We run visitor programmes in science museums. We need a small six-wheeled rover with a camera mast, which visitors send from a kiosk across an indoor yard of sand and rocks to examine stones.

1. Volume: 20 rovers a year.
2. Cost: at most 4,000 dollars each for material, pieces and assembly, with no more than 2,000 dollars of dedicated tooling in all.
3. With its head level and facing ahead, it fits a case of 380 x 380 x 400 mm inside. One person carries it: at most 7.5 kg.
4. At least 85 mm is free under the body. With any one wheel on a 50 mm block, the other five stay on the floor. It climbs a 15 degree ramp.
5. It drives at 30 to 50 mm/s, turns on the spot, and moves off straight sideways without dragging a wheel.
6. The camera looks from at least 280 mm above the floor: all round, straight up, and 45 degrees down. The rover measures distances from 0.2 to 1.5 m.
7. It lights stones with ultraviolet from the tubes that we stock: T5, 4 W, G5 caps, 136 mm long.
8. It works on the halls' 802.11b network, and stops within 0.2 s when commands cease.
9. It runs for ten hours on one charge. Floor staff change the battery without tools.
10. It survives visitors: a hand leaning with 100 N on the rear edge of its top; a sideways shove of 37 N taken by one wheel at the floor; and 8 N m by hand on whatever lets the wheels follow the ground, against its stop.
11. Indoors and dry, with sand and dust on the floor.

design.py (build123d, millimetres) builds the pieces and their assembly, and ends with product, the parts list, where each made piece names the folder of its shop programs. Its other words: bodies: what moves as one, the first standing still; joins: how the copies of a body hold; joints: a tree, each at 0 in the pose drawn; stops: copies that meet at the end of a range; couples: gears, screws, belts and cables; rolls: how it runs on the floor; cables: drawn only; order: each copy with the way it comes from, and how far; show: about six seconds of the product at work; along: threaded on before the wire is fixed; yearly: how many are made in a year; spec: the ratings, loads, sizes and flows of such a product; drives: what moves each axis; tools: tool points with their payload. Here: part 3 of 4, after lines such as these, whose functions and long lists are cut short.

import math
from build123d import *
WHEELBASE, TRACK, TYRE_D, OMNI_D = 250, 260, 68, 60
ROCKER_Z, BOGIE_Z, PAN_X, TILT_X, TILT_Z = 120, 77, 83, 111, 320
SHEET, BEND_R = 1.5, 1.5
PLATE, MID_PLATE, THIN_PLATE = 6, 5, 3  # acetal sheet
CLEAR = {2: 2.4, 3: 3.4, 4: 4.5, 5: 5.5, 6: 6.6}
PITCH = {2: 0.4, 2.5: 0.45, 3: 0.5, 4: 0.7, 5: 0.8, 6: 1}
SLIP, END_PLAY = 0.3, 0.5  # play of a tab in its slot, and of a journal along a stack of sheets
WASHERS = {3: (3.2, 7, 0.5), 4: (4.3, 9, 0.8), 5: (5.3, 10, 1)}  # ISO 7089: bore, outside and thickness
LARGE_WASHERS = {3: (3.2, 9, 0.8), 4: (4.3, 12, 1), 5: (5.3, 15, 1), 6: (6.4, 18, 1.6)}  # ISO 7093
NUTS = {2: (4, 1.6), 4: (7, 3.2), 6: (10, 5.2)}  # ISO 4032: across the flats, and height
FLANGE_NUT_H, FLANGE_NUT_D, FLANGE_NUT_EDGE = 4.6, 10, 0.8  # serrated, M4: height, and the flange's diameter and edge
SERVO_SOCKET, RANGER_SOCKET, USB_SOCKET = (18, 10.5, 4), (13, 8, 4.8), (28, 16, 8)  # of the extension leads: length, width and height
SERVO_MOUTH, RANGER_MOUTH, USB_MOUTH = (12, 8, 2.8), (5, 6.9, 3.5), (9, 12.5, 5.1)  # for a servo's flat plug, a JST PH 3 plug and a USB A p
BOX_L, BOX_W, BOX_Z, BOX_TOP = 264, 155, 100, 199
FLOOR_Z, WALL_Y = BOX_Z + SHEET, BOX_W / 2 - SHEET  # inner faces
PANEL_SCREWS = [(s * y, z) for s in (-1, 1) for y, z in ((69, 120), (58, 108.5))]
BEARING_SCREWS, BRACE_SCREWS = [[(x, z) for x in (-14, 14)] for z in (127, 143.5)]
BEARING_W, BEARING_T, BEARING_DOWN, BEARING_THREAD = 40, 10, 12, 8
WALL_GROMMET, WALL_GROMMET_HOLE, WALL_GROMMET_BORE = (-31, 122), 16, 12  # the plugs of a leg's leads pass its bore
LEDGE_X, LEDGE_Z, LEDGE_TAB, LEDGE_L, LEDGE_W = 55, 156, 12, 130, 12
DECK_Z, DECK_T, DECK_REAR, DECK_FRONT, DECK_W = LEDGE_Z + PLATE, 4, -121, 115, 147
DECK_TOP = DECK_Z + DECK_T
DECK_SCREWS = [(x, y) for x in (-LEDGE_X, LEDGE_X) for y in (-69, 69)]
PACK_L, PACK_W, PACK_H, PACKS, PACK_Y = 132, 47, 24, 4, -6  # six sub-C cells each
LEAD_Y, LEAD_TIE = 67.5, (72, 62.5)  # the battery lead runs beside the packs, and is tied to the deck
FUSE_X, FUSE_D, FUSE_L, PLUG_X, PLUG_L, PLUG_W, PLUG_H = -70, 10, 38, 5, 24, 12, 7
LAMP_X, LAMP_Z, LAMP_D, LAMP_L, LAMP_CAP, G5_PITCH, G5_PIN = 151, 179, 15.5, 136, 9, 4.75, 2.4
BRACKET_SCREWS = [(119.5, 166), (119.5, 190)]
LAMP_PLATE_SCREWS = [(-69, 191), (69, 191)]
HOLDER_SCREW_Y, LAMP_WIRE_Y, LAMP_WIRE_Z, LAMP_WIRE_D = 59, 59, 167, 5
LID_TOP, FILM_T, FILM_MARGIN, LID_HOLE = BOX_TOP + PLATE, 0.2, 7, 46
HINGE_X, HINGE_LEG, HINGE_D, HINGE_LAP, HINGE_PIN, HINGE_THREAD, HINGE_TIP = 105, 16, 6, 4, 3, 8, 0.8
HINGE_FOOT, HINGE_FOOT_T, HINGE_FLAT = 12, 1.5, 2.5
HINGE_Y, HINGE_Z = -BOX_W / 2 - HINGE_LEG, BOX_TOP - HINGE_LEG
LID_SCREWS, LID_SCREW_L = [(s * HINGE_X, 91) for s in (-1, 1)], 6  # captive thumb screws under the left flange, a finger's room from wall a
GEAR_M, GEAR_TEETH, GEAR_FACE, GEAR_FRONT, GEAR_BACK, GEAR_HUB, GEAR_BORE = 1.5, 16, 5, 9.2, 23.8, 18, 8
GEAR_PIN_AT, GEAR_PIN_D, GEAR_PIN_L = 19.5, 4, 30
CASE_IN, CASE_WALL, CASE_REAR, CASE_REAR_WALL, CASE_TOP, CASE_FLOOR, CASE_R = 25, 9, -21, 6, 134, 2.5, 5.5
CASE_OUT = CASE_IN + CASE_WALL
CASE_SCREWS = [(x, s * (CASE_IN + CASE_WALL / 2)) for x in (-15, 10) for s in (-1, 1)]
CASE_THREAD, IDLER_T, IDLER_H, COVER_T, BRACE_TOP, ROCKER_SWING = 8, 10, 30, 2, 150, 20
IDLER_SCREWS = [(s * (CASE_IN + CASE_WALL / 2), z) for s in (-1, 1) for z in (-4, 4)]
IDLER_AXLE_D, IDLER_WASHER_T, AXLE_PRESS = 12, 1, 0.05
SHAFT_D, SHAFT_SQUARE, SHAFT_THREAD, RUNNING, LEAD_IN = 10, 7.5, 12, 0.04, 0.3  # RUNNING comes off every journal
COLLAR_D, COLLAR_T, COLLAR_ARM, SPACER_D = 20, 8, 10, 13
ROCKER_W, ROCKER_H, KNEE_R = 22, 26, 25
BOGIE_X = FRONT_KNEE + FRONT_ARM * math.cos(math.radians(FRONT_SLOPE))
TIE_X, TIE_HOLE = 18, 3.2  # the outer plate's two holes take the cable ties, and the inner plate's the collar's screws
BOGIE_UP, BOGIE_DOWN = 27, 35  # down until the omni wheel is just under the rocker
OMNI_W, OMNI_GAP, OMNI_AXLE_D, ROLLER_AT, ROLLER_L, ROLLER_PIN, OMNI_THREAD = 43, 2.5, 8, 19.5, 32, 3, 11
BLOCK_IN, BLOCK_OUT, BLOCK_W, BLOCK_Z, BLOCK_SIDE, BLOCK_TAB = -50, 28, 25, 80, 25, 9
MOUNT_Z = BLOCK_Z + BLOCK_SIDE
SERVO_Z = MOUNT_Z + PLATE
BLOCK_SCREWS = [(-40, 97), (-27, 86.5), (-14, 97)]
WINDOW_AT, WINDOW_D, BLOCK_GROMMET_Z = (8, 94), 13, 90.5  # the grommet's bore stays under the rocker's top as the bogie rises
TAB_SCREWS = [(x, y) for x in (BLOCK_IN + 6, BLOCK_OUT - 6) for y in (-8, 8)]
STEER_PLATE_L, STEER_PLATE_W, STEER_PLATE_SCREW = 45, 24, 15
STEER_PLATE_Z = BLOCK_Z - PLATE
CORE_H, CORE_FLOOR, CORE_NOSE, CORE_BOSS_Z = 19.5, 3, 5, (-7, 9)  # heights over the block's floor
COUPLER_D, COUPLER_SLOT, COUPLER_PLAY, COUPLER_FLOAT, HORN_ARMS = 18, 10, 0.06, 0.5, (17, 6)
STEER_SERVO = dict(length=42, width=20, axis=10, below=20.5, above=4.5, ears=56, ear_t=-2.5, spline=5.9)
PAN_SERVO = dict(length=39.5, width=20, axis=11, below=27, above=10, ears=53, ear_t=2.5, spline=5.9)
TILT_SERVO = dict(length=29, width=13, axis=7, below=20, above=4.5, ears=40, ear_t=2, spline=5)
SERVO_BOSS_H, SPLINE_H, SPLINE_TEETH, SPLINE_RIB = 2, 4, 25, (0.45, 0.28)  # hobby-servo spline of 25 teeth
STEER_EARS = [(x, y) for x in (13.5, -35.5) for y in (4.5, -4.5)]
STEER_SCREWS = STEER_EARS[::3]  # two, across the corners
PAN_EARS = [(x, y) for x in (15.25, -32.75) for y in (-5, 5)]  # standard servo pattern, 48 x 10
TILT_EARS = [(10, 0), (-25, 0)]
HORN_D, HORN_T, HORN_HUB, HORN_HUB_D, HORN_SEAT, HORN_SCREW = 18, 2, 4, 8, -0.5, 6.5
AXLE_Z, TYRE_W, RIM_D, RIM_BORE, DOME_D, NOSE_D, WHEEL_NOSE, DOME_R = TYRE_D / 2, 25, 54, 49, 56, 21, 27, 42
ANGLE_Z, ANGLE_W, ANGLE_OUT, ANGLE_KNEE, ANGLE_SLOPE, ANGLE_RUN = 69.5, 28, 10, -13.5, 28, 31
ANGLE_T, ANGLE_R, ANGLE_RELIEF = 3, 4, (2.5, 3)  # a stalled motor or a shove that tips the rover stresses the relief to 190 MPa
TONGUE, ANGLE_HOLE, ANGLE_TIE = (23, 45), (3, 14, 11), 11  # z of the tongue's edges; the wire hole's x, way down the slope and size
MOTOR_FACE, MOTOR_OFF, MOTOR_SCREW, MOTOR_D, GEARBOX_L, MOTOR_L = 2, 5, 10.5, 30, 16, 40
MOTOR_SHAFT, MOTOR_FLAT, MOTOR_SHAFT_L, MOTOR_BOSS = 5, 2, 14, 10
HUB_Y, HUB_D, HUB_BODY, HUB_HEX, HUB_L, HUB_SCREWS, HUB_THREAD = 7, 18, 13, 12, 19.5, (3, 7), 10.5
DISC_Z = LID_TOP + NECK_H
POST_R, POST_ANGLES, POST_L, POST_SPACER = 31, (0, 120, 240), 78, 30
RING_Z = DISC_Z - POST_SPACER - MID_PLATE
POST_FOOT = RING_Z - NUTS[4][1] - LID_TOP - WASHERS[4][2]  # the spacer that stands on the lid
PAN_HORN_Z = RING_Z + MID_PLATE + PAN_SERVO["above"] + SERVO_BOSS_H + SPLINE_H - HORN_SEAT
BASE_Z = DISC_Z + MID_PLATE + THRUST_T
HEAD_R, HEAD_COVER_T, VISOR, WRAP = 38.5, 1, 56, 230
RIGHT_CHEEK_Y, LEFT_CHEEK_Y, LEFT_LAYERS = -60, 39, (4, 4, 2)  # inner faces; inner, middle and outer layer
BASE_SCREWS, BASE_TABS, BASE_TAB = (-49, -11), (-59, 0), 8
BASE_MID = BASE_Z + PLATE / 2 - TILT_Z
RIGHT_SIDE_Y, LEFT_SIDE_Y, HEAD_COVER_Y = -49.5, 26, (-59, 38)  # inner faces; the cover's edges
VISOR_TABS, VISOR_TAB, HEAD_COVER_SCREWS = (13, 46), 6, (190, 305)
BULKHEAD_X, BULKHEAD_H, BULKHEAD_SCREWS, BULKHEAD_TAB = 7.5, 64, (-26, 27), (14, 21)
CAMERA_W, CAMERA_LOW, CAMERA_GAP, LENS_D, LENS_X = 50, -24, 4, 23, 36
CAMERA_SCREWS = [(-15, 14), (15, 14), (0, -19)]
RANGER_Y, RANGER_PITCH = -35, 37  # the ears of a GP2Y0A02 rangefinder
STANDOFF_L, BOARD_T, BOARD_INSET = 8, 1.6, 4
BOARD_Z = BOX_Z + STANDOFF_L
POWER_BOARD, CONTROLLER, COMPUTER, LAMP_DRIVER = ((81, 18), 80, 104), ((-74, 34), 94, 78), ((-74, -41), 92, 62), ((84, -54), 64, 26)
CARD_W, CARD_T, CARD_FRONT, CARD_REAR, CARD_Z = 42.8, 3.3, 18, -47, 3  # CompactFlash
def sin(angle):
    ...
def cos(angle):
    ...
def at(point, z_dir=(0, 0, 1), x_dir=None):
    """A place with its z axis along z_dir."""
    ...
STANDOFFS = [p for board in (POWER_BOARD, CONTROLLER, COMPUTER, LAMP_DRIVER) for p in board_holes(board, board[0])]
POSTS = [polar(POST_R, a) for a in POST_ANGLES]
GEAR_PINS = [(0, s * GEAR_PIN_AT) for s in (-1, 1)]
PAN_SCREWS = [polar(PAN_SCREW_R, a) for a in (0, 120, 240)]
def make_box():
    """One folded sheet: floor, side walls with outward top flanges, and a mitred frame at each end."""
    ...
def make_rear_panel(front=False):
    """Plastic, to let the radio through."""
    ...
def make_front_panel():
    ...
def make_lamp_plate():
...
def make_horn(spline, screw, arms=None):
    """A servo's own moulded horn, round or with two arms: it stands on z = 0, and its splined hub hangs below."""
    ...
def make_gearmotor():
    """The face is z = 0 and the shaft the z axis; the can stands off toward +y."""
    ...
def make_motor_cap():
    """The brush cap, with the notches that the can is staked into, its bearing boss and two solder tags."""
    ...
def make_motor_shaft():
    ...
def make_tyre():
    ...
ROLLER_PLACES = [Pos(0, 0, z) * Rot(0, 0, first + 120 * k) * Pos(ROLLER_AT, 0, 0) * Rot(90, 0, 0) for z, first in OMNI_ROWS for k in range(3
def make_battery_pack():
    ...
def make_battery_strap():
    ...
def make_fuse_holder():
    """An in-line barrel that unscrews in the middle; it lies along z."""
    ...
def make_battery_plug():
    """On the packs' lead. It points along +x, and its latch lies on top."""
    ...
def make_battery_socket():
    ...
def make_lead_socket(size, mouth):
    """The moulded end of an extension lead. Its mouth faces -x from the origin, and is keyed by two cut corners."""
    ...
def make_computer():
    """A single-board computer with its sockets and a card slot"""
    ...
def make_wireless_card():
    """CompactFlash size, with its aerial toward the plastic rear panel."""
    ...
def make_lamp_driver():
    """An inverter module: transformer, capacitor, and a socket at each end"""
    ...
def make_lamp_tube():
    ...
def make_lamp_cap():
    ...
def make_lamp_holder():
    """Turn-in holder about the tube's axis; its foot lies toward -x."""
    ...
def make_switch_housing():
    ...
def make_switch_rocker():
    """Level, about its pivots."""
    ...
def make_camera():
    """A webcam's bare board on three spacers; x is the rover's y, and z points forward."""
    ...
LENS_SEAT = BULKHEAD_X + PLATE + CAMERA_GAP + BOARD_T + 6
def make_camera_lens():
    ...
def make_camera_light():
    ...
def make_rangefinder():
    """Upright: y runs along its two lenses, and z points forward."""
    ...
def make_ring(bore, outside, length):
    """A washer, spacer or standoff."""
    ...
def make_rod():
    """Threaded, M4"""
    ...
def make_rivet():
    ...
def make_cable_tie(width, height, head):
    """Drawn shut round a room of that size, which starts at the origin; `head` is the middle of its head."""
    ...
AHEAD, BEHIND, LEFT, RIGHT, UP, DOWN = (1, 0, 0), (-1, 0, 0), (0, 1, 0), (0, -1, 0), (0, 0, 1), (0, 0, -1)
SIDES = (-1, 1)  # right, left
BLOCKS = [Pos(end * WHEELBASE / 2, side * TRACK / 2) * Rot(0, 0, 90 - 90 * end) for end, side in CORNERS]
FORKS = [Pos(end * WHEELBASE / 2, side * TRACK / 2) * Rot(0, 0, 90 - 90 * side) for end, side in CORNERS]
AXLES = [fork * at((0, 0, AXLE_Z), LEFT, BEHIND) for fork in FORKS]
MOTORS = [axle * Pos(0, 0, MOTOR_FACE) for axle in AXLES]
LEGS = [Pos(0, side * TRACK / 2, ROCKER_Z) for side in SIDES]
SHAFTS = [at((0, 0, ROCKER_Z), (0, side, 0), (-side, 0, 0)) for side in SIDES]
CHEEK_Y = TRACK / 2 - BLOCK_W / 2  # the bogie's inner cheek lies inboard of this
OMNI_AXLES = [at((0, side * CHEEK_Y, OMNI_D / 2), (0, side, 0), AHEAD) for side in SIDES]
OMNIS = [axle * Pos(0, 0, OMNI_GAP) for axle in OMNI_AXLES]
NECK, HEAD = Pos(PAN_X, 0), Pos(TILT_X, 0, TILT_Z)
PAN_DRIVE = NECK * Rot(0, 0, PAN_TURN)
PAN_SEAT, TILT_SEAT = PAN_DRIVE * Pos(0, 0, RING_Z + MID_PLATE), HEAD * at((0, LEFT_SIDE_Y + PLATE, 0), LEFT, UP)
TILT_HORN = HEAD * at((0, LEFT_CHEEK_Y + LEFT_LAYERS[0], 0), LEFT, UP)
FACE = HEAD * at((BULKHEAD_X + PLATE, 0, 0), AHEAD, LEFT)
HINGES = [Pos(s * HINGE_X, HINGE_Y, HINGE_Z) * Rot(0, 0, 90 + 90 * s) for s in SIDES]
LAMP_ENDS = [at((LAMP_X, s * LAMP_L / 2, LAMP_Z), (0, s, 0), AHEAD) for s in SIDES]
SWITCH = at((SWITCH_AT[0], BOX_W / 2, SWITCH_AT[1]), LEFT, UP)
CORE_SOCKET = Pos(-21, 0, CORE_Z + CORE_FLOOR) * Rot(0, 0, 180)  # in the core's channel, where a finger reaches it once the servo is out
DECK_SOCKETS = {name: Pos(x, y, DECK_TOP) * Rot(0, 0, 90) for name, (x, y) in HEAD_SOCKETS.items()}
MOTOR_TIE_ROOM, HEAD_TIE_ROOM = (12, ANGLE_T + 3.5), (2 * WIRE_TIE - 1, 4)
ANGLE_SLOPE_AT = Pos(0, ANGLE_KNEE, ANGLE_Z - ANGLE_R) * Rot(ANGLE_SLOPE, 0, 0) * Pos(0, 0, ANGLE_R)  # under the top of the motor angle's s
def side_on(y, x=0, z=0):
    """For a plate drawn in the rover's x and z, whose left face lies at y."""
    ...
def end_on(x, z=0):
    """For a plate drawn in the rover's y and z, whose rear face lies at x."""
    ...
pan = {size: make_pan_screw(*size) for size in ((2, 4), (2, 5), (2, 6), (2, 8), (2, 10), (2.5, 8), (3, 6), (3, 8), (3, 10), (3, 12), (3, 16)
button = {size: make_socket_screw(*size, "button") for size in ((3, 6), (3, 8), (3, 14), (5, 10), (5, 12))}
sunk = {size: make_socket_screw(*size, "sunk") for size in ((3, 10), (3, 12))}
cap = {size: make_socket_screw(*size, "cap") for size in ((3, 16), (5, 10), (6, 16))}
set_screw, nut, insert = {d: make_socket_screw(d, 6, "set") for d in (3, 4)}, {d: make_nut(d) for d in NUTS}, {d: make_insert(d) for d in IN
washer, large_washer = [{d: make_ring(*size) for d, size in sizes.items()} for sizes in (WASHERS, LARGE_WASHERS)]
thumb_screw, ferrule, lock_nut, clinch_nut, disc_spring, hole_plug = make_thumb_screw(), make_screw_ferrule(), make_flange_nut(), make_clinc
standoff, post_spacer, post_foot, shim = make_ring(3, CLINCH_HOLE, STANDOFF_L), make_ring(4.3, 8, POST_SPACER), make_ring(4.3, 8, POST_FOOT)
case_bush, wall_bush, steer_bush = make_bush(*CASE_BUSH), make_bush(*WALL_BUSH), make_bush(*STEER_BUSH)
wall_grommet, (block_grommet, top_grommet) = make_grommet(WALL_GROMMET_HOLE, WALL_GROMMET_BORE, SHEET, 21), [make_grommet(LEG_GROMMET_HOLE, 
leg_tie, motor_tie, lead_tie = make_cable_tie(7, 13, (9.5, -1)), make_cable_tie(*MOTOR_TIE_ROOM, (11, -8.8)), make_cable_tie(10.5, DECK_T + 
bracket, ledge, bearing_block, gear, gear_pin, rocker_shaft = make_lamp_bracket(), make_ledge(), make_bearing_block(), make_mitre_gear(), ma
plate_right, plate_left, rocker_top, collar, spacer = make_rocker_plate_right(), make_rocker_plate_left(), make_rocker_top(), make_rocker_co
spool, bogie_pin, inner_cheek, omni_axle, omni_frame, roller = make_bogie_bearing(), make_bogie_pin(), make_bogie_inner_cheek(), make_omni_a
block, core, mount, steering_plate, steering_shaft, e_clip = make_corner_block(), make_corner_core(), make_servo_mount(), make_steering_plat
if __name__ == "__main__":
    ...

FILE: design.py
    servo, servo_output, steering_horn = make_servo_case(STEER_SERVO, STEER_EARS, CLEAR[3]), make_servo_output(STEER_SERVO, 3), make_horn(STEER_SERVO["spline"], 3, HORN_ARMS)
    coupler, servo_socket = make_coupler_lower(), make_lead_socket(SERVO_SOCKET, SERVO_MOUTH)
    angle, motor, motor_cap, motor_shaft, hub, wheel, tyre = make_motor_angle(), make_gearmotor(), make_motor_cap(), make_motor_shaft(), make_wheel_hub(), make_wheel(), make_tyre()
    pack, lamp_cap, holder, hinge_post, rivet, rod = make_battery_pack(), make_lamp_cap(), make_lamp_holder(), make_hinge_post(), make_rivet(), make_rod()
    gears = (*SHAFTS, end_on(0, ROCKER_Z) * Rot(0, 0, 180 / GEAR_TEETH))
    assembly = Compound(children=[
        Pos(0, 0, BOX_Z) * make_box(),  # Box-1
        end_on(BOX_L / 2 - SHEET - PLATE) * make_front_panel(),  # Front panel-1
        end_on(SHEET - BOX_L / 2) * make_rear_panel(),  # Rear panel-1
        *[at((s * BOX_L / 2, y, z), (s, 0, 0)) * pan[3, 8] for s in (1, -1) for y, z in PANEL_SCREWS],  # Panel screw
        end_on(BOX_L / 2) * make_lamp_plate(),  # Lamp plate-1
        *[at((BOX_L / 2 + PLATE, y, z), AHEAD) * button[3, 14] for y, z in LAMP_PLATE_SCREWS],  # Lamp plate screw
        *[side_on(y) * bracket for y in (-BOX_W / 2, BOX_W / 2 + THIN_PLATE)],  # Lamp bracket
        *[at((x, s * WALL_Y, z), (0, -s, 0)) * clinch_nut for s in SIDES for x, z in BRACKET_SCREWS],  # Bracket nut
        *[at((x, s * (BOX_W / 2 + THIN_PLATE), z), (0, s, 0)) * pan[3, 6] for s in SIDES for x, z in BRACKET_SCREWS],  # Bracket screw
        *[end * Pos(0, 0, SLIP) * holder for end in LAMP_ENDS],  # Lamp holder
        *[at((BOX_L / 2 + PLATE + 2, s * HOLDER_SCREW_Y, LAMP_Z), AHEAD) * button[3, 8] for s in SIDES],  # Holder screw
        at((LAMP_X, 0, LAMP_Z), LEFT) * make_lamp_tube(),  # Lamp tube-1
        *[end * lamp_cap for end in LAMP_ENDS],  # Lamp cap
        SWITCH * make_switch_housing(),  # Power switch-1
        SWITCH * Pos(0, 0, 1) * Rot(0, 10, 0) * make_switch_rocker(),  # Switch rocker-1
        *[at((WALL_GROMMET[0], s * BOX_W / 2, WALL_GROMMET[1]), (0, s, 0)) * wall_grommet for s in SIDES],  # Wall grommet
        *[Pos(x, y, BOX_Z) * standoff for x, y in STANDOFFS],  # Standoff
        Pos(*POWER_BOARD[0], BOARD_Z) * make_power_board(),  # Power board-1
        Pos(*CONTROLLER[0], BOARD_Z) * make_controller_board(),  # Controller board-1
        Pos(*COMPUTER[0], BOARD_Z) * make_computer(),  # Computer-1
        Pos(*COMPUTER[0], BOARD_Z + BOARD_T + CARD_Z) * make_wireless_card(),  # Wireless card-1
        Pos(*LAMP_DRIVER[0], BOARD_Z) * make_lamp_driver(),  # Lamp driver-1
        *[Pos(x, y, BOARD_Z + BOARD_T) * pan[3, 6] for x, y in STANDOFFS],  # Board screw
        *[Pos(0, s * WALL_Y, LEDGE_Z) * Rot(0, 0, 90 - 90 * s) * ledge for s in SIDES],  # Ledge
        *[Pos(0, s * (WALL_Y - BEARING_T / 2), DECK_Z) * sunk[3, 12] for s in SIDES],  # Ledge screw
        Pos(0, 0, DECK_Z) * make_deck(),  # Deck-1
        *[Pos(x, y, DECK_TOP) * sunk[3, 10] for x, y in DECK_SCREWS],  # Deck screw
        *[Pos(DECK_REAR + (k + 0.5) * PACK_W, PACK_Y, DECK_TOP) * pack for k in range(PACKS)],  # Battery pack
        Pos(0, PACK_Y) * make_battery_strap(),  # Battery strap-1
        at((FUSE_X, LEAD_Y, DECK_TOP + FUSE_D / 2), AHEAD) * make_fuse_holder(),  # Fuse holder-1
        Pos(PLUG_X, LEAD_Y, DECK_TOP) * make_battery_plug(),  # Battery plug-1
        Pos(PLUG_X, LEAD_Y, DECK_TOP) * make_battery_socket(),  # Battery socket-1
        at((LEAD_TIE[0], LEAD_TIE[1] + 0.5, DECK_TOP + 2.2), AHEAD, LEFT) * lead_tie,  # Lead tie-1
        *[DECK_SOCKETS[name] * servo_socket for name in ("pan", "tilt")],  # Head socket
        DECK_SOCKETS["rangefinder"] * make_lead_socket(RANGER_SOCKET, RANGER_MOUTH),  # Rangefinder socket-1
        DECK_SOCKETS["usb"] * make_lead_socket(USB_SOCKET, USB_MOUTH),  # USB socket-1

        Pos(0, 0, FLOOR_Z) * make_differential_case(),  # Differential case-1
        *[at((x, y, BOX_Z), DOWN) * button[3, 8] for x, y in CASE_SCREWS],  # Case screw

        *[shaft * at((0, 0, y), way) * case_bush for shaft in SHAFTS for y, way in ((CASE_IN, DOWN), (CASE_OUT, UP))],  # Case bush
        *[place * gear for place in gears],  # Mitre gear
        *[place * Pos(0, 0, GEAR_BACK) * shim for place in gears],  # Gear shim
        *[Pos(x, y, ROCKER_Z - GEAR_HUB / 2) * gear_pin for x, y in GEAR_PINS],  # Gear pin
        *[at((x, y, BOX_Z), DOWN) * hole_plug for x, y in GEAR_PINS],  # Floor plug
        end_on(CASE_IN, ROCKER_Z) * make_idler_plate(),  # Idler plate-1
        end_on(0, ROCKER_Z) * make_idler_axle(),  # Idler axle-1
        at((CASE_IN, 0, ROCKER_Z), BEHIND) * make_ring(8.4, 16, IDLER_WASHER_T),  # Idler washer-1
        *[at((CASE_IN + IDLER_T, y, ROCKER_Z + z), AHEAD) * cap[3, 16] for y, z in IDLER_SCREWS],  # Idler plate screw
        Pos(0, 0, CASE_TOP) * make_differential_cover(),  # Differential cover-1
        *[Pos(x, y, CASE_TOP + COVER_T) * pan[3, 8] for x, y in CASE_SCREWS],  # Differential cover screw
        *[shaft * Pos(0, 0, WALL_Y - BEARING_T) * bearing_block for shaft in SHAFTS],  # Bearing block
        *[at((x, s * BOX_W / 2, z), (0, s, 0)) * pan[3, 8] for s in SIDES for x, z in BEARING_SCREWS],  # Bearing block screw
        *[at((x, s * (WALL_Y - BEARING_T - COVER_T), z), (0, -s, 0)) * clinch_nut for s in SIDES for x, z in BRACE_SCREWS],  # Brace nut
        *[at((x, s * BOX_W / 2, z), (0, s, 0)) * pan[3, 16] for s in SIDES for x, z in BRACE_SCREWS],  # Brace screw
        *[shaft * Pos(0, 0, BOX_W / 2) * wall_bush for shaft in SHAFTS],  # Wall bush
        *[shaft * rocker_shaft for shaft in SHAFTS],  # Rocker shaft

        *[shaft * Pos(0, 0, SHAFT_FLAT_AT) * collar for shaft in SHAFTS],  # Rocker collar
        *[shaft * Pos(x, 0, SHAFT_FLAT_AT + COLLAR_T + SHEET) * pan[3, 8] for shaft in SHAFTS for x in (-TIE_X, TIE_X)],  # Collar screw
        *[shaft * at((0, (SHAFT_SQUARE - RUNNING) / 2 + 6, SHAFT_FLAT_AT + COLLAR_T / 2), LEFT) * set_screw[4] for shaft in SHAFTS],  # Collar set screw
        *[leg * side_on(SHEET - ROCKER_W / 2) * plate_right for leg in LEGS],  # Rocker plate right
        *[leg * side_on(ROCKER_W / 2 - SHEET) * plate_left for leg in LEGS],  # Rocker plate left
        *[leg * rocker_top for leg in LEGS],  # Rocker top
        *[leg * at((x, s * ROCKER_W / 2, z), (0, s, 0)) * pan[2, 4] for leg in LEGS for s in SIDES for x, z in TOP_SCREWS],  # Rocker top screw
        *[leg * Pos(0, 0, ROCKER_H / 2) * top_grommet for leg in LEGS],  # Rocker grommet
        *[leg * side_on(ROCKER_W / 2 - SHEET) * spacer for leg in LEGS],  # Rocker spacer
        *[shaft * Pos(0, 0, (TRACK + ROCKER_W) / 2) * large_washer[5] for shaft in SHAFTS],  # Rocker washer
        *[shaft * Pos(0, 0, (TRACK + ROCKER_W) / 2 + LARGE_WASHERS[5][2]) * button[5, 12] for shaft in SHAFTS],  # Rocker screw
        *[leg * at((x, s * ROCKER_W / 2, -0.5), (-s, 0, 0), (0, -s, 0)) * leg_tie for leg, s in zip(LEGS, SIDES) for x in (-TIE_X, TIE_X)],  # Leg tie
        *[at((BOGIE_X, s * TRACK / 2, BOGIE_Z), LEFT) * spool for s in SIDES],  # Bogie bearing

        *[at((BOGIE_X, s * TRACK / 2, BOGIE_Z), LEFT) * bogie_pin for s in SIDES],  # Bogie pin
        *[at((BOGIE_X, side * TRACK / 2 + s * (BLOCK_W / 2 + SHEET), BOGIE_Z), (0, s, 0)) * pan[4, 8] for side in SIDES for s in SIDES],  # Bogie screw
        side_on(-CHEEK_Y - BLOCK_W) * make_bogie_cheek_right(),  # Bogie cheek right-1
        side_on(CHEEK_Y + BLOCK_W) * make_bogie_cheek_left(),  # Bogie cheek left-1
        *[side_on(y) * inner_cheek for y in (SHEET - CHEEK_Y, CHEEK_Y)],  # Bogie inner cheek
        *[at((x, s * (CHEEK_Y - SHEET), z), (0, -s, 0)) * pan[2, 5] for s in SIDES for x, z in BRIDGE_SCREWS],  # Bridge screw
        *[at((x, s * (CHEEK_Y + SHEET), z), (0, s, 0)) * nut[2] for s in SIDES for x, z in BRIDGE_SCREWS],  # Bridge nut
        *[axle * omni_axle for axle in OMNI_AXLES],  # Omni axle
        *[axle * at((0, 0, -SHEET), DOWN) * button[5, 10] for axle in OMNI_AXLES],  # Omni axle screw
        *[axle * Pos(0, 0, OMNI_AXLE_L) * washer[5] for axle in OMNI_AXLES],  # Omni washer
        *[axle * Pos(0, 0, OMNI_AXLE_L + WASHERS[5][2]) * cap[5, 10] for axle in OMNI_AXLES],  # Omni bolt
        *[omni * omni_frame for omni in OMNIS],  # Omni frame
        *[omni * place * roller for omni in OMNIS for place in ROLLER_PLACES],  # Omni roller

        *[b * Pos(0, 0, BLOCK_Z) * block for b in BLOCKS],  # Corner block
        *[b * Pos(0, 0, CORE_Z) * core for b in BLOCKS],  # Corner core
        *[b * at((x, s * (BLOCK_W / 2 + SHEET), z), (0, s, 0)) * pan[3, 8] for b in BLOCKS for s in SIDES for x, z in BLOCK_SCREWS],  # Block screw
        *[b * at((BLOCK_IN, 0, BLOCK_GROMMET_Z), BEHIND) * block_grommet for b in BLOCKS],  # Block grommet
        *[b * Pos(0, 0, STEER_PLATE_Z) * steering_plate for b in BLOCKS],  # Steering plate
        *[b * Pos(STEER_PLATE_SCREW, 0, CORE_Z) * pan[3, 8] for b in BLOCKS],  # Steering plate screw
        *[b * Pos(-STEER_PLATE_SCREW, 0, CORE_Z + CORE_FLOOR) * pan[3, 10] for b in BLOCKS],  # Core screw
        *[b * at((0, 0, CORE_Z + z), way) * steer_bush for b in BLOCKS for z, way in zip(CORE_BOSS_Z, (DOWN, UP))],  # Steering bush
        *[b * CORE_SOCKET * servo_socket for b in BLOCKS],  # Servo socket
        *[b * Pos(0, 0, MOUNT_Z) * mount for b in BLOCKS],  # Servo mount
        *[b * Pos(x, y, SERVO_Z + SHEET) * pan[2, 6] for b in BLOCKS for x, y in TAB_SCREWS],  # Mount screw
        *[b * at((0, 0, SERVO_Z), DOWN, AHEAD) * servo for b in BLOCKS],  # Steering servo
        *[b * Pos(x, y, SERVO_Z - STEER_SERVO["ear_t"]) * pan[3, 8] for b in BLOCKS for x, y in STEER_SCREWS],  # Servo screw
        *[fork * at((0, 0, SERVO_Z), DOWN, AHEAD) * servo_output for fork in FORKS],  # Steering servo output
        *[fork * at((0, 0, STEER_HORN_Z), DOWN, AHEAD) * steering_horn for fork in FORKS],  # Steering horn
        *[fork * Pos(0, 0, COUPLER_Z) * coupler for fork in FORKS],  # Coupler lower
        *[fork * Pos(0, 0, ANGLE_Z) * steering_shaft for fork in FORKS],  # Steering shaft
        *[b * at((0, 0, ANGLE_Z + STEER_GROOVE + 0.05), UP, BEHIND) * e_clip for b in BLOCKS],  # Steering clip
        *[fork * Pos(0, 0, ANGLE_Z) * angle for fork in FORKS],  # Motor angle
        *[fork * ANGLE_SLOPE_AT * at((ANGLE_W / 2 - MOTOR_TIE_ROOM[0], -ANGLE_TIE, MOTOR_TIE_ROOM[1]), RIGHT, AHEAD) * motor_tie for fork in FORKS],  # Motor tie
        *[place * motor for place in MOTORS],  # Gearmotor
        *[place * motor_cap for place in MOTORS],  # Motor cap
        *[place * Pos(s * MOTOR_SCREW, MOTOR_OFF, ANGLE_T) * button[3, 6] for place in MOTORS for s in SIDES],  # Motor screw
        *[place * motor_shaft for place in MOTORS],  # Motor shaft
        *[axle * Pos(0, 0, HUB_Y) * hub for axle in AXLES],  # Wheel hub
        *[axle * at((MOTOR_FLAT + 6, 0, HUB_Y + z), AHEAD) * set_screw[3] for axle in AXLES for z in HUB_SCREWS],  # Hub set screw
        *[axle * wheel for axle in AXLES],  # Wheel
        *[axle * tyre for axle in AXLES],  # Tyre
        *[axle * Pos(0, 0, WHEEL_NOSE) * large_washer[6] for axle in AXLES],  # Wheel washer
        *[axle * Pos(0, 0, WHEEL_NOSE + LARGE_WASHERS[6][2]) * nut[6] for axle in AXLES],  # Wheel lock nut
        *[axle * Pos(0, 0, WHEEL_NOSE + LARGE_WASHERS[6][2] + NUTS[6][1]) * cap[6, 16] for axle in AXLES],  # Wheel bolt

        Pos(0, 0, BOX_TOP) * make_lid(),  # Lid-1
        Pos(0, 0, LID_TOP) * make_solar_film(),  # Solar film-1
        *[place * hinge_post for place in (*HINGES, *[hinge * at((0, 0, 0), (0, -s, 0), BEHIND) for hinge, s in zip(HINGES, SIDES)])],  # Hinge post
        *[hinge * at((-HINGE_PLAY, 0, 0), AHEAD) * washer[3] for hinge in HINGES],  # Friction washer
        *[hinge * at((HINGE_FLAT, 0, 0), AHEAD) * large_washer[3] for hinge in HINGES],  # Spring seat
        *[hinge * at((x, 0, 0), AHEAD) * disc_spring for hinge in HINGES for x in HINGE_SPRINGS],  # Disc spring
        *[hinge * at((HINGE_GRIP - HINGE_FLAT, 0, 0), AHEAD) * rivet for hinge in HINGES],  # Hinge rivet
        *[Pos(s * HINGE_X, HINGE_Y, LID_TOP) * sunk[3, 12] for s in SIDES],  # Hinge lid screw
        *[at((s * HINGE_X, -WALL_Y, HINGE_Z), LEFT) * large_washer[3] for s in SIDES],  # Hinge wall washer
        *[at((s * HINGE_X, LARGE_WASHERS[3][2] - WALL_Y, HINGE_Z), LEFT) * button[3, 8] for s in SIDES],  # Hinge wall screw
        *[at((x, y, BOX_TOP), DOWN) * insert[3] for x, y in LID_SCREWS],  # Lid insert
        *[at((x, y, BOX_TOP - SHEET), DOWN) * ferrule for x, y in LID_SCREWS],  # Lid screw ferrule
        *[at((x, y, BOX_TOP - SHEET), DOWN) * thumb_screw for x, y in LID_SCREWS],  # Lid thumb screw
        NECK * Pos(0, 0, LID_TOP) * make_neck_collar(),  # Neck collar-1
        PAN_DRIVE * Pos(0, 0, DISC_Z) * make_neck_disc(),  # Neck disc-1
        *[PAN_DRIVE * Pos(x, y, DISC_Z + MID_PLATE) * insert[4] for x, y in POSTS],  # Neck insert
        *[PAN_DRIVE * Pos(x, y, DISC_Z + MID_PLATE - SLIP) * rod for x, y in POSTS],  # Neck post
        *[PAN_DRIVE * Pos(x, y, DISC_Z - POST_SPACER) * post_spacer for x, y in POSTS],  # Post spacer
        *[PAN_DRIVE * at((x, y, RING_Z), DOWN) * nut[4] for x, y in POSTS],  # Neck nut
        *[PAN_DRIVE * Pos(x, y, LID_TOP + WASHERS[4][2]) * post_foot for x, y in POSTS],  # Post foot
        *[PAN_DRIVE * Pos(x, y, LID_TOP) * washer[4] for x, y in POSTS],  # Post washer
        *[PAN_DRIVE * at((x, y, BOX_TOP), DOWN) * large_washer[4] for x, y in POSTS],  # Neck washer
        *[PAN_DRIVE * at((x, y, BOX_TOP - LARGE_WASHERS[4][2]), DOWN) * lock_nut for x, y in POSTS],  # Neck lock nut
        PAN_DRIVE * Pos(0, 0, RING_Z) * make_pan_ring(),  # Pan ring-1
        PAN_SEAT * make_servo_case(PAN_SERVO, PAN_EARS, 3),  # Pan servo-1
        *[PAN_SEAT * Pos(x, y, PAN_SERVO["ear_t"]) * pan[2.5, 8] for x, y in PAN_EARS],  # Pan servo screw
        NECK * Pos(0, 0, RING_Z + MID_PLATE) * make_servo_output(PAN_SERVO, 3),  # Pan servo output-1
        NECK * Pos(0, 0, PAN_HORN_Z) * make_horn(PAN_SERVO["spline"], 3),  # Pan horn-1
        *[NECK * at((0, s * HORN_SCREW, PAN_HORN_Z), DOWN) * pan[2, 6] for s in SIDES],  # Pan horn screw
        NECK * Pos(0, 0, PAN_HUB_Z) * make_pan_hub(),  # Pan hub-1
        NECK * Pos(0, 0, DISC_Z + MID_PLATE) * make_thrust_washer(),  # Thrust washer-1

        Pos(TILT_X, 0, BASE_Z) * make_head_base(),  # Head base-1
        *[NECK * Pos(x, y, BASE_Z + PLATE) * sunk[3, 12] for x, y in PAN_SCREWS],  # Pan hub screw
        HEAD * side_on(RIGHT_CHEEK_Y) * make_right_cheek(),  # Right cheek-1
        *[HEAD * at((x, RIGHT_CHEEK_Y - MID_PLATE, BASE_MID), RIGHT) * pan[3, 12] for x in BASE_SCREWS],  # Right cheek screw
        HEAD * side_on(LEFT_CHEEK_Y + LEFT_LAYERS[0]) * make_left_cheek_inner(),  # Left cheek inner-1
        HEAD * side_on(LEFT_CHEEK_Y + sum(LEFT_LAYERS[:2])) * make_left_cheek_middle(),  # Left cheek middle-1
        HEAD * side_on(LEFT_CHEEK_Y + sum(LEFT_LAYERS)) * make_left_cheek_outer(),  # Left cheek outer-1
        *[HEAD * at((x, LEFT_CHEEK_Y + sum(LEFT_LAYERS), BASE_MID), LEFT) * pan[3, 16] for x in BASE_SCREWS],  # Left cheek screw
        *[HEAD * at((x, LEFT_CHEEK_Y + sum(LEFT_LAYERS), z), LEFT) * pan[2, 10] for x, z in LAYER_HOLES],  # Layer screw
        HEAD * at((0, RIGHT_CHEEK_Y, 0), LEFT) * make_tilt_pivot(),  # Tilt pivot-1
        HEAD * at((0, RIGHT_CHEEK_Y - MID_PLATE, 0), RIGHT) * button[5, 12],  # Tilt pivot screw-1
        TILT_HORN * make_horn(TILT_SERVO["spline"], 2),  # Tilt horn-1
        *[TILT_HORN * Pos(x, y, HORN_T) * pan[2, 6] for x, y in HORN_HOLES],  # Tilt horn screw
        TILT_HORN * Pos(0, 0, HORN_T) * pan[2, 6],  # Tilt spline screw-1
        TILT_SEAT * make_servo_output(TILT_SERVO, 2),  # Tilt servo output-1
        TILT_SEAT * make_servo_case(TILT_SERVO, TILT_EARS, CLEAR[2]),  # Tilt servo-1
        *[TILT_SEAT * Pos(x, y, TILT_SERVO["ear_t"]) * pan[2, 8] for x, y in TILT_EARS],  # Tilt servo screw
        HEAD * side_on(RIGHT_SIDE_Y) * make_head_side_right(),  # Head side right-1
        HEAD * side_on(LEFT_SIDE_Y + PLATE) * make_head_side_left(),  # Head side left-1
        HEAD * end_on(BULKHEAD_X) * make_camera_plate(),  # Camera plate-1
        *[HEAD * at((BULKHEAD_MID, y + s * PLATE, z), (0, s, 0)) * pan[2, 10] for y, s in ((RIGHT_SIDE_Y, -1), (LEFT_SIDE_Y, 1)) for z in BULKHEAD_SCREWS],  # Camera plate screw
        FACE * make_camera(),  # Camera-1
        HEAD * end_on(LENS_SEAT) * make_camera_lens(),  # Camera lens-1
        FACE * Pos(0, 18, CAMERA_GAP + BOARD_T) * make_camera_light(),  # Camera light-1
        *[FACE * Pos(y, z, CAMERA_GAP + BOARD_T) * pan[2, 10] for y, z in CAMERA_SCREWS],  # Camera screw
        FACE * Pos(RANGER_Y, 0) * make_rangefinder(),  # Rangefinder-1
        *[FACE * Pos(RANGER_Y, s * RANGER_PITCH / 2, 1.5) * pan[3, 8] for s in SIDES],  # Rangefinder screw
        HEAD * make_head_cover(),  # Head cover-1
        *[HEAD * at((HEAD_R * cos(a), y, HEAD_R * sin(a)), (cos(a), 0, sin(a))) * pan[2, 6] for a in HEAD_COVER_SCREWS for y in SIDE_MIDDLES],  # Head cover screw
        HEAD * at((0, -HEAD_TIE_ROOM[0] / 2, HEAD_TIE_ROOM[1] - HEAD_R), AHEAD, LEFT) * make_cable_tie(*HEAD_TIE_ROOM, (1, 2.3)),  # Head tie-1
    ])


# ---- Product ----

def of(name, k=0, each=1):
    """The copies of a piece that belong to the k-th corner or side, which has `each` of them."""
    return [f"{name}-{k * each + i + 1}" for i in range(each)]


def kit(k, pieces):
    """The copies of several pieces: names, or (name, how many each)."""
    return [copy for piece in pieces for copy in (of(piece, k) if isinstance(piece, str) else of(piece[0], k, piece[1]))]


def put(copies, way=None, travel=60, **more):
    return {"put": [copies] if isinstance(copies, str) else copies, **({"from": list(way), "travel": travel} if way else {}), **more}


def group(name, *steps):
    return {"group": name, "steps": list(steps)}


def xyz(place, point=(0, 0, 0)):
    return [round(v, 3) for v in (place * Pos(*point)).position]


def way_of(place, way=UP):
    return [round(b - a, 3) for a, b in zip(xyz(place), xyz(place, way))]


def made(name, material, finish, **more):
    return {name: {"folder": name.lower().replace(" ", "_"), "material": material, "finish": finish, **more}}


def bought(what, *names, **more):
    return {name: {"bought": what, **more} for name in names}


def thread(d, start, end, male=False):
    return {"male": male, "d": d, "pitch": PITCH[d], "from": list(start), "to": list(end)}


def servo_unit(name, what, servo, grams, screw):
    top = servo["above"] + SERVO_BOSS_H + SPLINE_H
    return {**bought(what, name, material="pa6, glass-filled", finish="black plastic", grams=grams),
            **bought(what, name + " output", material="brass", finish="brass", grams=1, threads=[thread(screw, (0, 0, top), (0, 0, top - 6))])}


ALUMINIUM, BAR, ACETAL, STAINLESS = "aluminium 5052-H32", "aluminium 6061-T6", "acetal (POM)", "stainless steel 303"
GOLD, WHITE, BLACK, BRIGHT = "#c9a227 anodised aluminium", "white plastic", "black plastic", "stainless steel"
GEARMOTOR = "spur gear motor 30 mm, 332:1, 16 V, 11 rpm, 0.6 N m, 0.5 A at stall"
OMNI_WHEEL, WEBCAM, TUBE = "omni wheel 60 mm, two rows of three rollers", "USB webcam board 640 x 480, 5 V 0.5 W", "ultraviolet fluorescent tube T5, G5 caps, 4 W"
ROCKER_SWITCH, BUSH = "lit rocker switch 21 x 15, cut-out 19.2 x 13, 1-pole, 6 A, 36 V, green lamp", "filled pa6 with solid lubricant"
CAPTIVE_SCREW = "captive panel screw M3, self-clinching ferrule, knurled knob 12 x 9"

PIECES = {name: entry for piece in (
    *[made(name, ALUMINIUM, GOLD) for name in ("Box", "Corner block", "Rocker plate right", "Rocker plate left", "Rocker top", "Bogie cheek right", "Bogie cheek left")],
    made("Bogie inner cheek", BAR, GOLD),  # flat, so of the stronger grade: the omni wheel overhangs it
    *[made(name, ACETAL, WHITE) for name in (
        "Front panel", "Rear panel", "Lamp plate", "Lamp bracket", "Ledge", "Bogie bearing", "Servo mount", "Steering plate", "Coupler lower", "Wheel",
        "Pan ring", "Pan hub", "Head base", "Right cheek", "Left cheek inner", "Left cheek middle", "Left cheek outer", "Head side right", "Head side left")],
    *[made(name, BAR, "aluminium") for name in ("Differential case", "Idler plate", "Bearing block", "Rocker collar", "Rocker spacer", "Corner core")],
    made("Wheel hub", BAR, "aluminium", threads=[thread(6, (0, 0, HUB_L), (0, 0, HUB_L - HUB_THREAD))]),
    made("Differential cover", ALUMINIUM, "aluminium"),
    *[made(name, "alloy steel 42CrMo4", "nickel") for name in ("Rocker shaft", "Idler axle")],  # the bar is bought quenched and tempered, 900 MPa at yield
    *[made(name, STAINLESS, "stainless steel") for name in ("Bogie pin", "Omni axle", "Hinge post")],
    *[made(name, "stainless steel 304", "stainless steel") for name in ("Motor angle", "Steering shaft")],
    *[made(name, "FR4", "green") for name in ("Power board", "Controller board")],
    made("Deck", "PET", "clear"), made("Camera plate", ACETAL, BLACK), made("Tilt pivot", "brass C360", "brass"), made("Thrust washer", "PTFE", WHITE),
    *[made(name, "ABS", WHITE) for name in ("Lid", "Neck collar", "Neck disc")], made("Head cover", "ABS", WHITE, flexible=True), made("Solar film", "PET", "#5f78b4 plastic", flexible=True),

    servo_unit("Steering servo", "low-profile hobby servo, brass output, 5 V, 0.55 N m, 0.8 A at stall", STEER_SERVO, 36, 3),
    servo_unit("Pan servo", "sail winch servo, two ball bearings, 360 deg, 5 V, 0.9 N m, 0.9 A at stall", PAN_SERVO, 49, 3),
    servo_unit("Tilt servo", "mini hobby servo, metal gears, 5 V, 0.3 N m, 0.5 A at stall", TILT_SERVO, 21, 2),
    bought("two-armed servo horn 17 mm, 5.9 mm spline", "Steering horn", material="pom", finish=WHITE, grams=0.4),
    bought("round servo horn 18 mm, 5.9 mm spline", "Pan horn", material="pom", finish=WHITE, grams=1),
    bought("round servo horn 18 mm, 5 mm spline", "Tilt horn", material="pom", finish=WHITE, grams=1),
    bought(GEARMOTOR, "Gearmotor", material="steel", finish="#b39a5c zinc steel", grams=105, threads=[thread(3, (s * MOTOR_SCREW, MOTOR_OFF, 0), (s * MOTOR_SCREW, MOTOR_OFF, -4.5)) for s in SIDES]),
    bought(GEARMOTOR, "Motor cap", material="pa66", finish=BLACK, grams=3), bought(GEARMOTOR, "Motor shaft", material="steel", finish="steel", grams=3),
    bought("studded model car tyre 68 x 25", "Tyre", material="rubber", finish="black rubber", grams=28),
    bought(OMNI_WHEEL, "Omni frame", material="pa6", finish="#6d6f75 plastic", grams=26), bought(OMNI_WHEEL, "Omni roller", material="polyurethane", finish="#26262a plastic", grams=10),
    # A mitre gear's soft hub is cross-drilled with its shaft
    bought("mitre gear, module 1.5, 16 teeth, bore 8, alloy steel, hardened teeth", "Mitre gear", material="alloy steel 42CrMo4", finish="steel", grams=22),
    bought("NiMH battery pack 7.2 V 3 Ah, six sub-C cells", "Battery pack", material="steel", finish="#4a86b8 plastic", grams=365),
    bought("in-line fuse holder 5 x 20, with a slow fuse of 3.15 A, 60 V DC", "Fuse holder", material="pa66", finish=BLACK, grams=4),
    bought("two-pole battery plug and socket, keyed and latched, 15 A", "Battery plug", "Battery socket", material="pa66", finish=WHITE, grams=2),
    bought("socket of a servo extension lead, three poles, keyed, 3 A", "Servo socket", "Head socket", material="pa66", finish=BLACK, grams=0.7),
    bought("socket of a JST PH extension lead, three poles, keyed, 2 A", "Rangefinder socket", material="pa66", finish=BLACK, grams=0.4),
    bought("socket of a USB extension lead, type A", "USB socket", material="PVC", finish=BLACK, grams=5),
    bought("hook-and-loop strap 20 mm", "Battery strap", material="fabric", finish="#46d17c fabric", grams=6, flexible=True),
    bought("single-board computer, 400 MHz, 64 MB, 5 V 2.5 W", "Computer", material="FR4", finish="#1f6b3a plastic", grams=70),
    bought("802.11b wireless card, CompactFlash", "Wireless card", material="steel", finish="#7a5aa8 plastic", grams=15),
    bought("fluorescent lamp inverter module, 16 V in, 4 W", "Lamp driver", material="FR4", finish="#1f6b3a plastic", grams=22),
    bought(TUBE, "Lamp tube", material="glass", finish="#17121f plastic", grams=15), bought(TUBE, "Lamp cap", material="aluminium", finish="aluminium", grams=2),
    bought("turn-in lamp holder G5", "Lamp holder", material="PC", finish=WHITE, grams=4),
    bought(ROCKER_SWITCH, "Power switch", material="pa66", finish=BLACK, grams=3.2), bought(ROCKER_SWITCH, "Switch rocker", material="pc", finish="#1d2a1d plastic", grams=1.1),
    bought(WEBCAM, "Camera", material="FR4", finish="#16241a plastic", grams=16), bought(WEBCAM, "Camera lens", material="ABS", finish="#2d4a86 plastic", grams=5),
    bought(WEBCAM, "Camera light", material="PC", finish="#c4f03c plastic", grams=0.1),
    bought("infrared triangulation rangefinder, 20 to 150 cm, 5 V 0.2 W", "Rangefinder", material="ABS", finish=BLACK, grams=5),

    bought("flanged plain bush 6 x 8 x 4, flange 12, plastic", "Steering bush", material=BUSH, finish="dark grey plastic", grams=0.2),
    bought("flanged plain bush 8 x 10 x 5.5, flange 15, plastic", "Case bush", material=BUSH, finish="dark grey plastic", grams=0.37),
    bought("flanged plain bush 10 x 12 x 10, flange 18, plastic", "Wall bush", material=BUSH, finish="grey plastic", grams=0.7),
    bought("rubber grommet for a 16 mm hole, 16 x 12, 1.5 mm panel", "Wall grommet", material="rubber", finish="black rubber", grams=1.38, flexible=True),
    bought("rubber grommet for a 10 mm hole, 10 x 7, 1.5 mm panel", "Block grommet", material="rubber", finish="black rubber", grams=0.68, flexible=True),
    bought("rubber grommet for a 10 mm hole, 10 x 7, 2 mm panel", "Rocker grommet", material="rubber", finish="black rubber", grams=0.7, flexible=True),
    bought("cable tie 2.5 x 100, nylon, 80 N", "Leg tie", material="pa66", finish=BLACK, grams=0.3, flexible=True),
    bought("cable tie 2.5 x 100, nylon, 80 N", "Motor tie", "Lead tie", "Head tie", material="pa66", finish=WHITE, grams=0.3, flexible=True),
    bought(f"slotted spring pin {GEAR_PIN_D} x {GEAR_PIN_L}, spring steel, ISO 8752, 11 kN in double shear", "Gear pin", material="spring steel", finish="blackened steel", grams=1.77),
    bought("shim ring 8 x 14 x 0.2, steel, DIN 988", "Gear shim", material="steel", finish="steel", grams=0.16),
    bought("hole plug 8 mm, flat head 11, panel 0.8 to 2.5", "Floor plug", material="pa66", finish=BLACK, grams=0.33),
    bought("disc spring 8 x 3.2 x 0.5, 357 N", "Disc spring", material="spring steel", finish="blackened steel", grams=0.17, flexible=True),
    bought("brass washer M3, 3.2 x 7 x 0.5", "Friction washer", material="brass", finish="brass", grams=0.13),
    bought(CAPTIVE_SCREW, "Lid thumb screw", material=STAINLESS, finish=BRIGHT, grams=5.5, threads=[thread(3, (0, 0, 0), (0, 0, -LID_SCREW_L), True)]),
    bought(CAPTIVE_SCREW, "Lid screw ferrule", material=STAINLESS, finish=BRIGHT, grams=2.6),
    bought("large or penny washer ISO7093 M3, 9 x 0.8, zinc steel", "Spring seat", "Hinge wall washer", material="steel", finish="zinc steel", grams=0.35),
    bought("large or penny washer ISO7093 M4, 12 x 1, zinc steel", "Neck washer", material="steel", finish="zinc steel", grams=0.77),
    bought("large or penny washer ISO7093 M5, 15 x 1, zinc steel", "Rocker washer", material="steel", finish="zinc steel", grams=1.21),
    bought("plastic washer M8, 8.4 x 16 x 1, thin, nylon", "Idler washer", material="pa66", finish=WHITE, grams=0.2),
    bought("large or penny washer ISO7093 M6, 18 x 1.6, zinc steel", "Wheel washer", material="steel", finish="zinc steel", grams=2.8),
    bought("serrated flange nut M4, class 8, zinc plated", "Neck lock nut", material="steel", finish="zinc steel", grams=1.46, threads=[thread(4, (0, 0, 0), (0, 0, FLANGE_NUT_H))]),
    bought("aluminium round spacer M4 x 30, plain, outside 8", "Post spacer", material="aluminium", finish="aluminium", grams=2.9),
    bought(f"aluminium round spacer M4 x {POST_FOOT:.0f}, plain, outside 8", "Post foot", material="aluminium", finish="aluminium", grams=2),
    bought("ISO7045 M2x4", "Rocker top screw"), bought("ISO7045 M2x5", "Bridge screw"), bought("ISO4032 M2", "Bridge nut"),
    bought("ISO7045 M2x6", "Mount screw", "Pan horn screw", "Tilt horn screw", "Tilt spline screw", "Head cover screw"), bought("ISO7045 M2x8", "Tilt servo screw"),
    bought("ISO7045 M2x10", "Layer screw", "Camera plate screw", "Camera screw"), bought("ISO7045 M2.5x8", "Pan servo screw"),
    bought("ISO7045 M3x6", "Bracket screw", "Board screw"), bought("ISO7045 M3x10", "Core screw"),
    bought("ISO7045 M3x8", "Panel screw", "Differential cover screw", "Steering plate screw", "Servo screw", "Bearing block screw", "Rangefinder screw", "Block screw", "Collar screw"),
    bought("ISO7045 M3x12", "Right cheek screw"), bought("ISO7045 M3x16", "Left cheek screw", "Brace screw"), bought("ISO7045 M4x8", "Bogie screw"),
    bought("ISO7380 M3x6", "Motor screw", finish="blackened steel"), bought("ISO7380 M3x8", "Holder screw", "Case screw", "Hinge wall screw", finish=BRIGHT),
    bought("ISO7380 M3x14", "Lamp plate screw", finish=BRIGHT), bought("ISO7380 M5x10", "Omni axle screw", finish=BRIGHT), bought("ISO7380 M5x12", "Rocker screw", "Tilt pivot screw", finish=BRIGHT),
    bought("ISO10642 M3x10", "Deck screw", finish=BRIGHT), bought("ISO10642 M3x12", "Hinge lid screw", "Ledge screw", "Pan hub screw", finish=BRIGHT), bought(f"ROD M4x{POST_L}", "Neck post"),
    bought("ISO4762 M3x16", "Idler plate screw"), bought("ISO4762 M5x10", "Omni bolt", finish=BRIGHT), bought("ISO4762 M6x16", "Wheel bolt", finish=BRIGHT), bought("ISO4026 M3x6", "Hub set screw"),
    bought("ISO4026 M4x6", "Collar set screw"), bought("ISO7089 M4", "Post washer"),
    bought("ISO4032 M4", "Neck nut"), bought("ISO4032 M6", "Wheel lock nut"), bought("ISO7089 M5", "Omni washer"), bought("DIN6799 5", "Steering clip"),
    bought("CLINCH M3", "Bracket nut", "Brace nut"), bought(f"STANDOFF M3x{STANDOFF_L}", "Standoff"),
    bought("INSERT M3x4", "Lid insert"), bought("INSERT M4x5", "Neck insert"), bought(f"RIVET {HINGE_PIN}x{HINGE_GRIP}", "Hinge rivet"),
) for name, entry in piece.items()}

SIDE_NAMES = ("right", "left")
CORNER_NAMES = [f"{end} {side}" for end in ("front", "rear") for side in SIDE_NAMES]
CARRIERS = [f"{side} {link}" for link in ("bogie", "rocker") for side in SIDE_NAMES]  # what each corner block is screwed to
BLOCK_KIT = ["Corner block", "Corner core", "Core screw", ("Block screw", 6), "Block grommet", "Steering plate", "Steering plate screw", ("Steering bush", 2), "Servo mount",
             ("Mount screw", 4), "Steering servo", ("Servo screw", 2), "Servo socket"]
FORK_KIT = ["Motor angle", "Steering shaft", "Steering clip", "Steering servo output", "Steering horn", "Coupler lower", "Gearmotor", "Motor cap", ("Motor screw", 2), "Motor tie"]
WHEEL_KIT = ["Motor shaft", "Wheel hub", ("Hub set screw", 2), "Wheel", "Tyre", "Wheel washer", "Wheel lock nut", "Wheel bolt"]
ROCKER_KIT = ["Rocker shaft", "Mitre gear", "Gear pin", "Rocker collar", "Rocker plate right", "Rocker plate left", "Rocker top", ("Rocker top screw", 12), "Rocker grommet", "Rocker spacer",
              "Rocker washer", "Rocker screw", ("Collar screw", 2), "Collar set screw", ("Leg tie", 2), "Bogie bearing"]
BOGIE_KIT = ["Bogie pin", ("Bogie screw", 2), "Bogie inner cheek", ("Bridge screw", 2), ("Bridge nut", 2), "Omni axle", "Omni axle screw", "Omni washer", "Omni bolt"]

BODIES = {
    "body": ["Box-1"], "idler": ["Mitre gear-3"], "switch": ["Switch rocker-1"],
    **{f"{side} rocker": kit(k, ROCKER_KIT) + kit(k + 2, BLOCK_KIT) for k, side in enumerate(SIDE_NAMES)},
    **{f"{side} bogie": [f"Bogie cheek {side}-1"] + kit(k, BOGIE_KIT) + kit(k, BLOCK_KIT) for k, side in enumerate(SIDE_NAMES)},
    **{f"{side} omni wheel": of("Omni frame", k) for k, side in enumerate(SIDE_NAMES)},
    **{f"roller {k + 1}": of("Omni roller", k) for k in range(2 * len(ROLLER_PLACES))},
    **{f"{corner} fork": kit(k, FORK_KIT) for k, corner in enumerate(CORNER_NAMES)},
    **{f"{corner} wheel": kit(k, WHEEL_KIT) for k, corner in enumerate(CORNER_NAMES)},
    "lid": kit(0, ["Lid", "Solar film", ("Hinge post", 2), ("Hinge lid screw", 2), "Neck collar", "Neck disc", ("Neck post", 3), ("Post spacer", 3), ("Neck nut", 3), "Pan ring", "Pan servo",
                   ("Pan servo screw", 4), "Thrust washer", ("Lid insert", 2), ("Neck insert", 3), ("Post foot", 3), ("Post washer", 3), ("Neck washer", 3), ("Neck lock nut", 3)]),
    **{f"lid screw {k + 1}": of("Lid thumb screw", k) for k in range(2)},
    "yoke": kit(0, ["Head base", "Pan servo output", "Pan horn", ("Pan horn screw", 2), "Pan hub", ("Pan hub screw", 3), "Right cheek", ("Right cheek screw", 2), "Left cheek inner",
                    "Left cheek middle", "Left cheek outer", ("Left cheek screw", 2), ("Layer screw", 2), "Tilt pivot", "Tilt pivot screw", "Tilt horn", ("Tilt horn screw", 4),
                    "Tilt spline screw", "Tilt servo output"]),
    "head": kit(0, ["Head side right", "Head side left", "Camera plate", ("Camera plate screw", 4), "Tilt servo", ("Tilt servo screw", 2), "Camera", "Camera lens", "Camera light", ("Camera screw", 3),
                    "Rangefinder", ("Rangefinder screw", 2), "Head cover", ("Head cover screw", 4), "Head tie"]),
}

# Thread locker: medium on the set screws, on the screws of shafts, pins and axles, and on the legs' screws in metal; none in or near the ABS of lid and neck.
# Each neck post is a column of metal from the disc's insert to the lid, which it grips between two washers; its lock nut runs on by hand, since no tool can hold the post, and takes 0.5 N m.
JOINS = [
    *[[copy, "Box-1", "press"] for copy in kit(0, [("Standoff", len(STANDOFFS)), ("Bracket nut", 4), ("Lid screw ferrule", 2)])],
    *[[copy, "Box-1", "snap"] for copy in kit(0, ["Power switch", ("Wall grommet", 2), ("Floor plug", 2)])],
    *[[copy, "Differential cover-1", "press"] for copy in of("Brace nut", 0, 4)],
    *[[copy, "Differential case-1", "press"] for copy in of("Case bush", 0, 4)],
    ["Idler axle-1", "Differential case-1", "press"], ["Solar film-1", "Lid-1", "glue"], ["Lead tie-1", "Deck-1", "tie"], ["Head tie-1", "Head cover-1", "tie"],
    *[[copy, host, "press"] for name, count, host in (("Lid insert", 2, "Lid-1"), ("Neck insert", 3, "Neck disc-1")) for copy in of(name, 0, count)],  # knurled, and melted in
    *[[f"Battery pack-{k}", f"Battery pack-{k + 1}", "glue"] for k in range(1, PACKS)],  # taped into one bundle
    *[[copy, "Battery strap-1", "tie"] for copy in ("Battery pack-1", f"Battery pack-{PACKS}", "Deck-1")],  # shut by its hooks and loops
    *[[copy, "Deck-1", "rests"] for copy in kit(0, ["Fuse holder", "Battery socket", ("Head socket", 2), "Rangefinder socket", "USB socket"])],  # they lie in their leads, which hold them
    ["Camera lens-1", "Camera-1", "glue"], ["Camera light-1", "Camera-1", "solder"], *[[copy, "Lamp tube-1", "glue"] for copy in of("Lamp cap", 0, 2)],  # as bought
    ["Wireless card-1", "Computer-1", "press"],  # plugged in, and held by its contacts
    ["Pan horn-1", "Pan servo output-1", "press"],  # a push fit on the spline, which the ring's nuts keep engaged
    *[[f"{a}-{k}", f"{b}-{k}", how] for k in (1, 2) for a, b, how in (
        ("Wall bush", "Bearing block", "press"), ("Gear pin", "Mitre gear", "press"), ("Gear pin", "Rocker shaft", "press"), ("Rocker grommet", "Rocker top", "snap"))],
    *[[tie, plate, "tie"] for k, plate in enumerate(("Rocker plate right-1", "Rocker plate left-2")) for tie in of("Leg tie", k, 2)],
    *[[copy, f"{b}-{k + 1}", how] for k in range(4) for a, each, b, how in (
        ("Block grommet", 1, "Corner block", "snap"), ("Steering bush", 2, "Corner core", "press"), ("Servo socket", 1, "Corner core", "rests"), ("Steering shaft", 1, "Motor angle", "weld"),
        ("Steering clip", 1, "Steering shaft", "snap"), ("Motor tie", 1, "Motor angle", "tie")) for copy in of(a, k, each)],
    *[[f"Steering horn-{k + 1}", f"Steering servo output-{k + 1}", "press"] for k in range(4)],  # a push fit on the spline, which the shaft's end keeps engaged
    *[[f"Tyre-{k + 1}", f"Wheel-{k + 1}", "press"] for k in range(4)],  # stretched onto the rim, with a bead of instant glue round each side
]


def hinge(name, on, moves, where, axis, **more):
    return {"name": name, "type": "hinge", "on": on, "moves": moves, "at": list(where), "axis": list(axis), **more}


LID_SCREW_OUT = 360 * (LID_SCREW_L - SHEET) / PITCH[3]

JOINTS = [
    *[hinge(f"{side} rocker", "body", f"{side} rocker", xyz(leg), LEFT, range=[-ROCKER_SWING, ROCKER_SWING], holds_by="load", lifted=True) for side, leg in zip(SIDE_NAMES, LEGS)],
    hinge("idler", "body", "idler", (0, 0, ROCKER_Z), AHEAD),
    *[hinge(f"{side} bogie", f"{side} rocker", f"{side} bogie", (BOGIE_X, s * TRACK / 2, BOGIE_Z), LEFT, range=[-BOGIE_UP, BOGIE_DOWN], holds_by="load", lifted=True)
      for side, s in zip(SIDE_NAMES, SIDES)],
    *[hinge(f"{corner} steering", carrier, f"{corner} fork", xyz(fork, (0, 0, BLOCK_Z)), UP, range=[-90, 90]) for corner, carrier, fork in zip(CORNER_NAMES, CARRIERS, FORKS)],
    *[hinge(f"{corner} wheel", f"{corner} fork", f"{corner} wheel", xyz(axle), LEFT) for corner, axle in zip(CORNER_NAMES, AXLES)],
    *[hinge(f"{side} omni wheel", f"{side} bogie", f"{side} omni wheel", xyz(omni, (0, 0, OMNI_W / 2)), LEFT) for side, omni in zip(SIDE_NAMES, OMNIS)],
    *[hinge(f"roller {k + 1}", f"{side} omni wheel", f"roller {k + 1}", xyz(place), way_of(place))
      for k, (side, place) in enumerate((side, omni * roller) for side, omni in zip(SIDE_NAMES, OMNIS) for roller in ROLLER_PLACES)],
    hinge("lid", "body", "lid", (0, HINGE_Y, HINGE_Z), AHEAD, range=[0, round(LID_OPEN, 1)], holds_by=["Friction washer-1", "Hinge post-1"],
          after={f"lid screw {k + 1}": LID_SCREW_OUT for k in range(2)}),
    # A thumb screw comes off its thread in the lid, and stays hanging in its ferrule in the box.
    *[{**hinge(f"lid screw {k + 1}", "lid", f"lid screw {k + 1}", (x, y, BOX_TOP), DOWN, range=[0, LID_SCREW_OUT], pitch=PITCH[3], comes_out=True), "type": "screw"}
      for k, (x, y) in enumerate(LID_SCREWS)],
    hinge("pan", "lid", "yoke", (PAN_X, 0, BASE_Z), UP, range=[-180, 180]),
    hinge("tilt", "yoke", "head", xyz(HEAD), RIGHT, range=[-45, 90]),
    hinge("switch", "body", "switch", xyz(SWITCH, (0, 0, 1)), way_of(SWITCH, LEFT), range=[-20, 0], holds_by=["Switch rocker-1", "Power switch-1"]),
]


def corner_steps(k):
    """One steered corner, built aside."""
    name, block, fork = CORNER_NAMES[k], BLOCKS[k], FORKS[k]
    out, inward, flat, bushes = way_of(fork, LEFT), way_of(fork, RIGHT), way_of(fork, BEHIND), of("Steering bush", k, 2)
    return group(
        f"{name} corner", put(of("Motor angle", k)), put(of("Steering shaft", k), UP, 10),
        put(kit(k, ["Gearmotor", "Motor cap", "Motor shaft"]), inward, 70), put(of("Motor screw", k, 2), out, 20), put(of("Wheel hub", k), out, 20), put(of("Hub set screw", k, 2), flat, 30),
        put(of("Motor tie", k), in_place="tied"),
        group(f"{name} wheel", put(of("Wheel", k)), put(of("Tyre", k), inward, 30)), put(f"@{name} wheel", out, 50), put(of("Wheel washer", k), out, 10),
        group(f"{name} bolt", put(of("Wheel bolt", k)), put(of("Wheel lock nut", k), inward, 20)), put(f"@{name} bolt", out, 20),
        group(f"{name} block", put(of("Corner block", k)), put(of("Block grommet", k), way_of(block, BEHIND), 10),
              group(f"{name} core", put(of("Corner core", k)), put(bushes[0], DOWN, 10), put(bushes[1], UP, 10)),
              put(f"@{name} core", path=[[0, 0, 8.5], way_of(block, (8.5, 0, 0)), [0, 0, 40]]), put(of("Steering plate", k), DOWN, 15),
              put(kit(k, ["Steering plate screw", "Core screw"]), UP, 45), put(of("Servo socket", k), UP, 40)),
        put(f"@{name} block", UP, 30), put(of("Steering clip", k), path=[way_of(block, (10, 0, 0)), [0, 0, 40]]), put(of("Coupler lower", k), UP, 30),
        put(of("Servo mount", k), out, 60), put(of("Mount screw", k, 4), UP, 10),
        group(f"{name} servo", put(kit(k, ["Steering servo", "Steering servo output"])), put(of("Steering horn", k), DOWN, 10)),
        put(f"@{name} servo", UP, 40), put(of("Servo screw", k, 2), UP, 30))


def block_screws(k):
    screws = of("Block screw", k, 6)
    return put(screws[:3], way_of(BLOCKS[k], RIGHT), 50), put(screws[3:], way_of(BLOCKS[k], LEFT), 50)
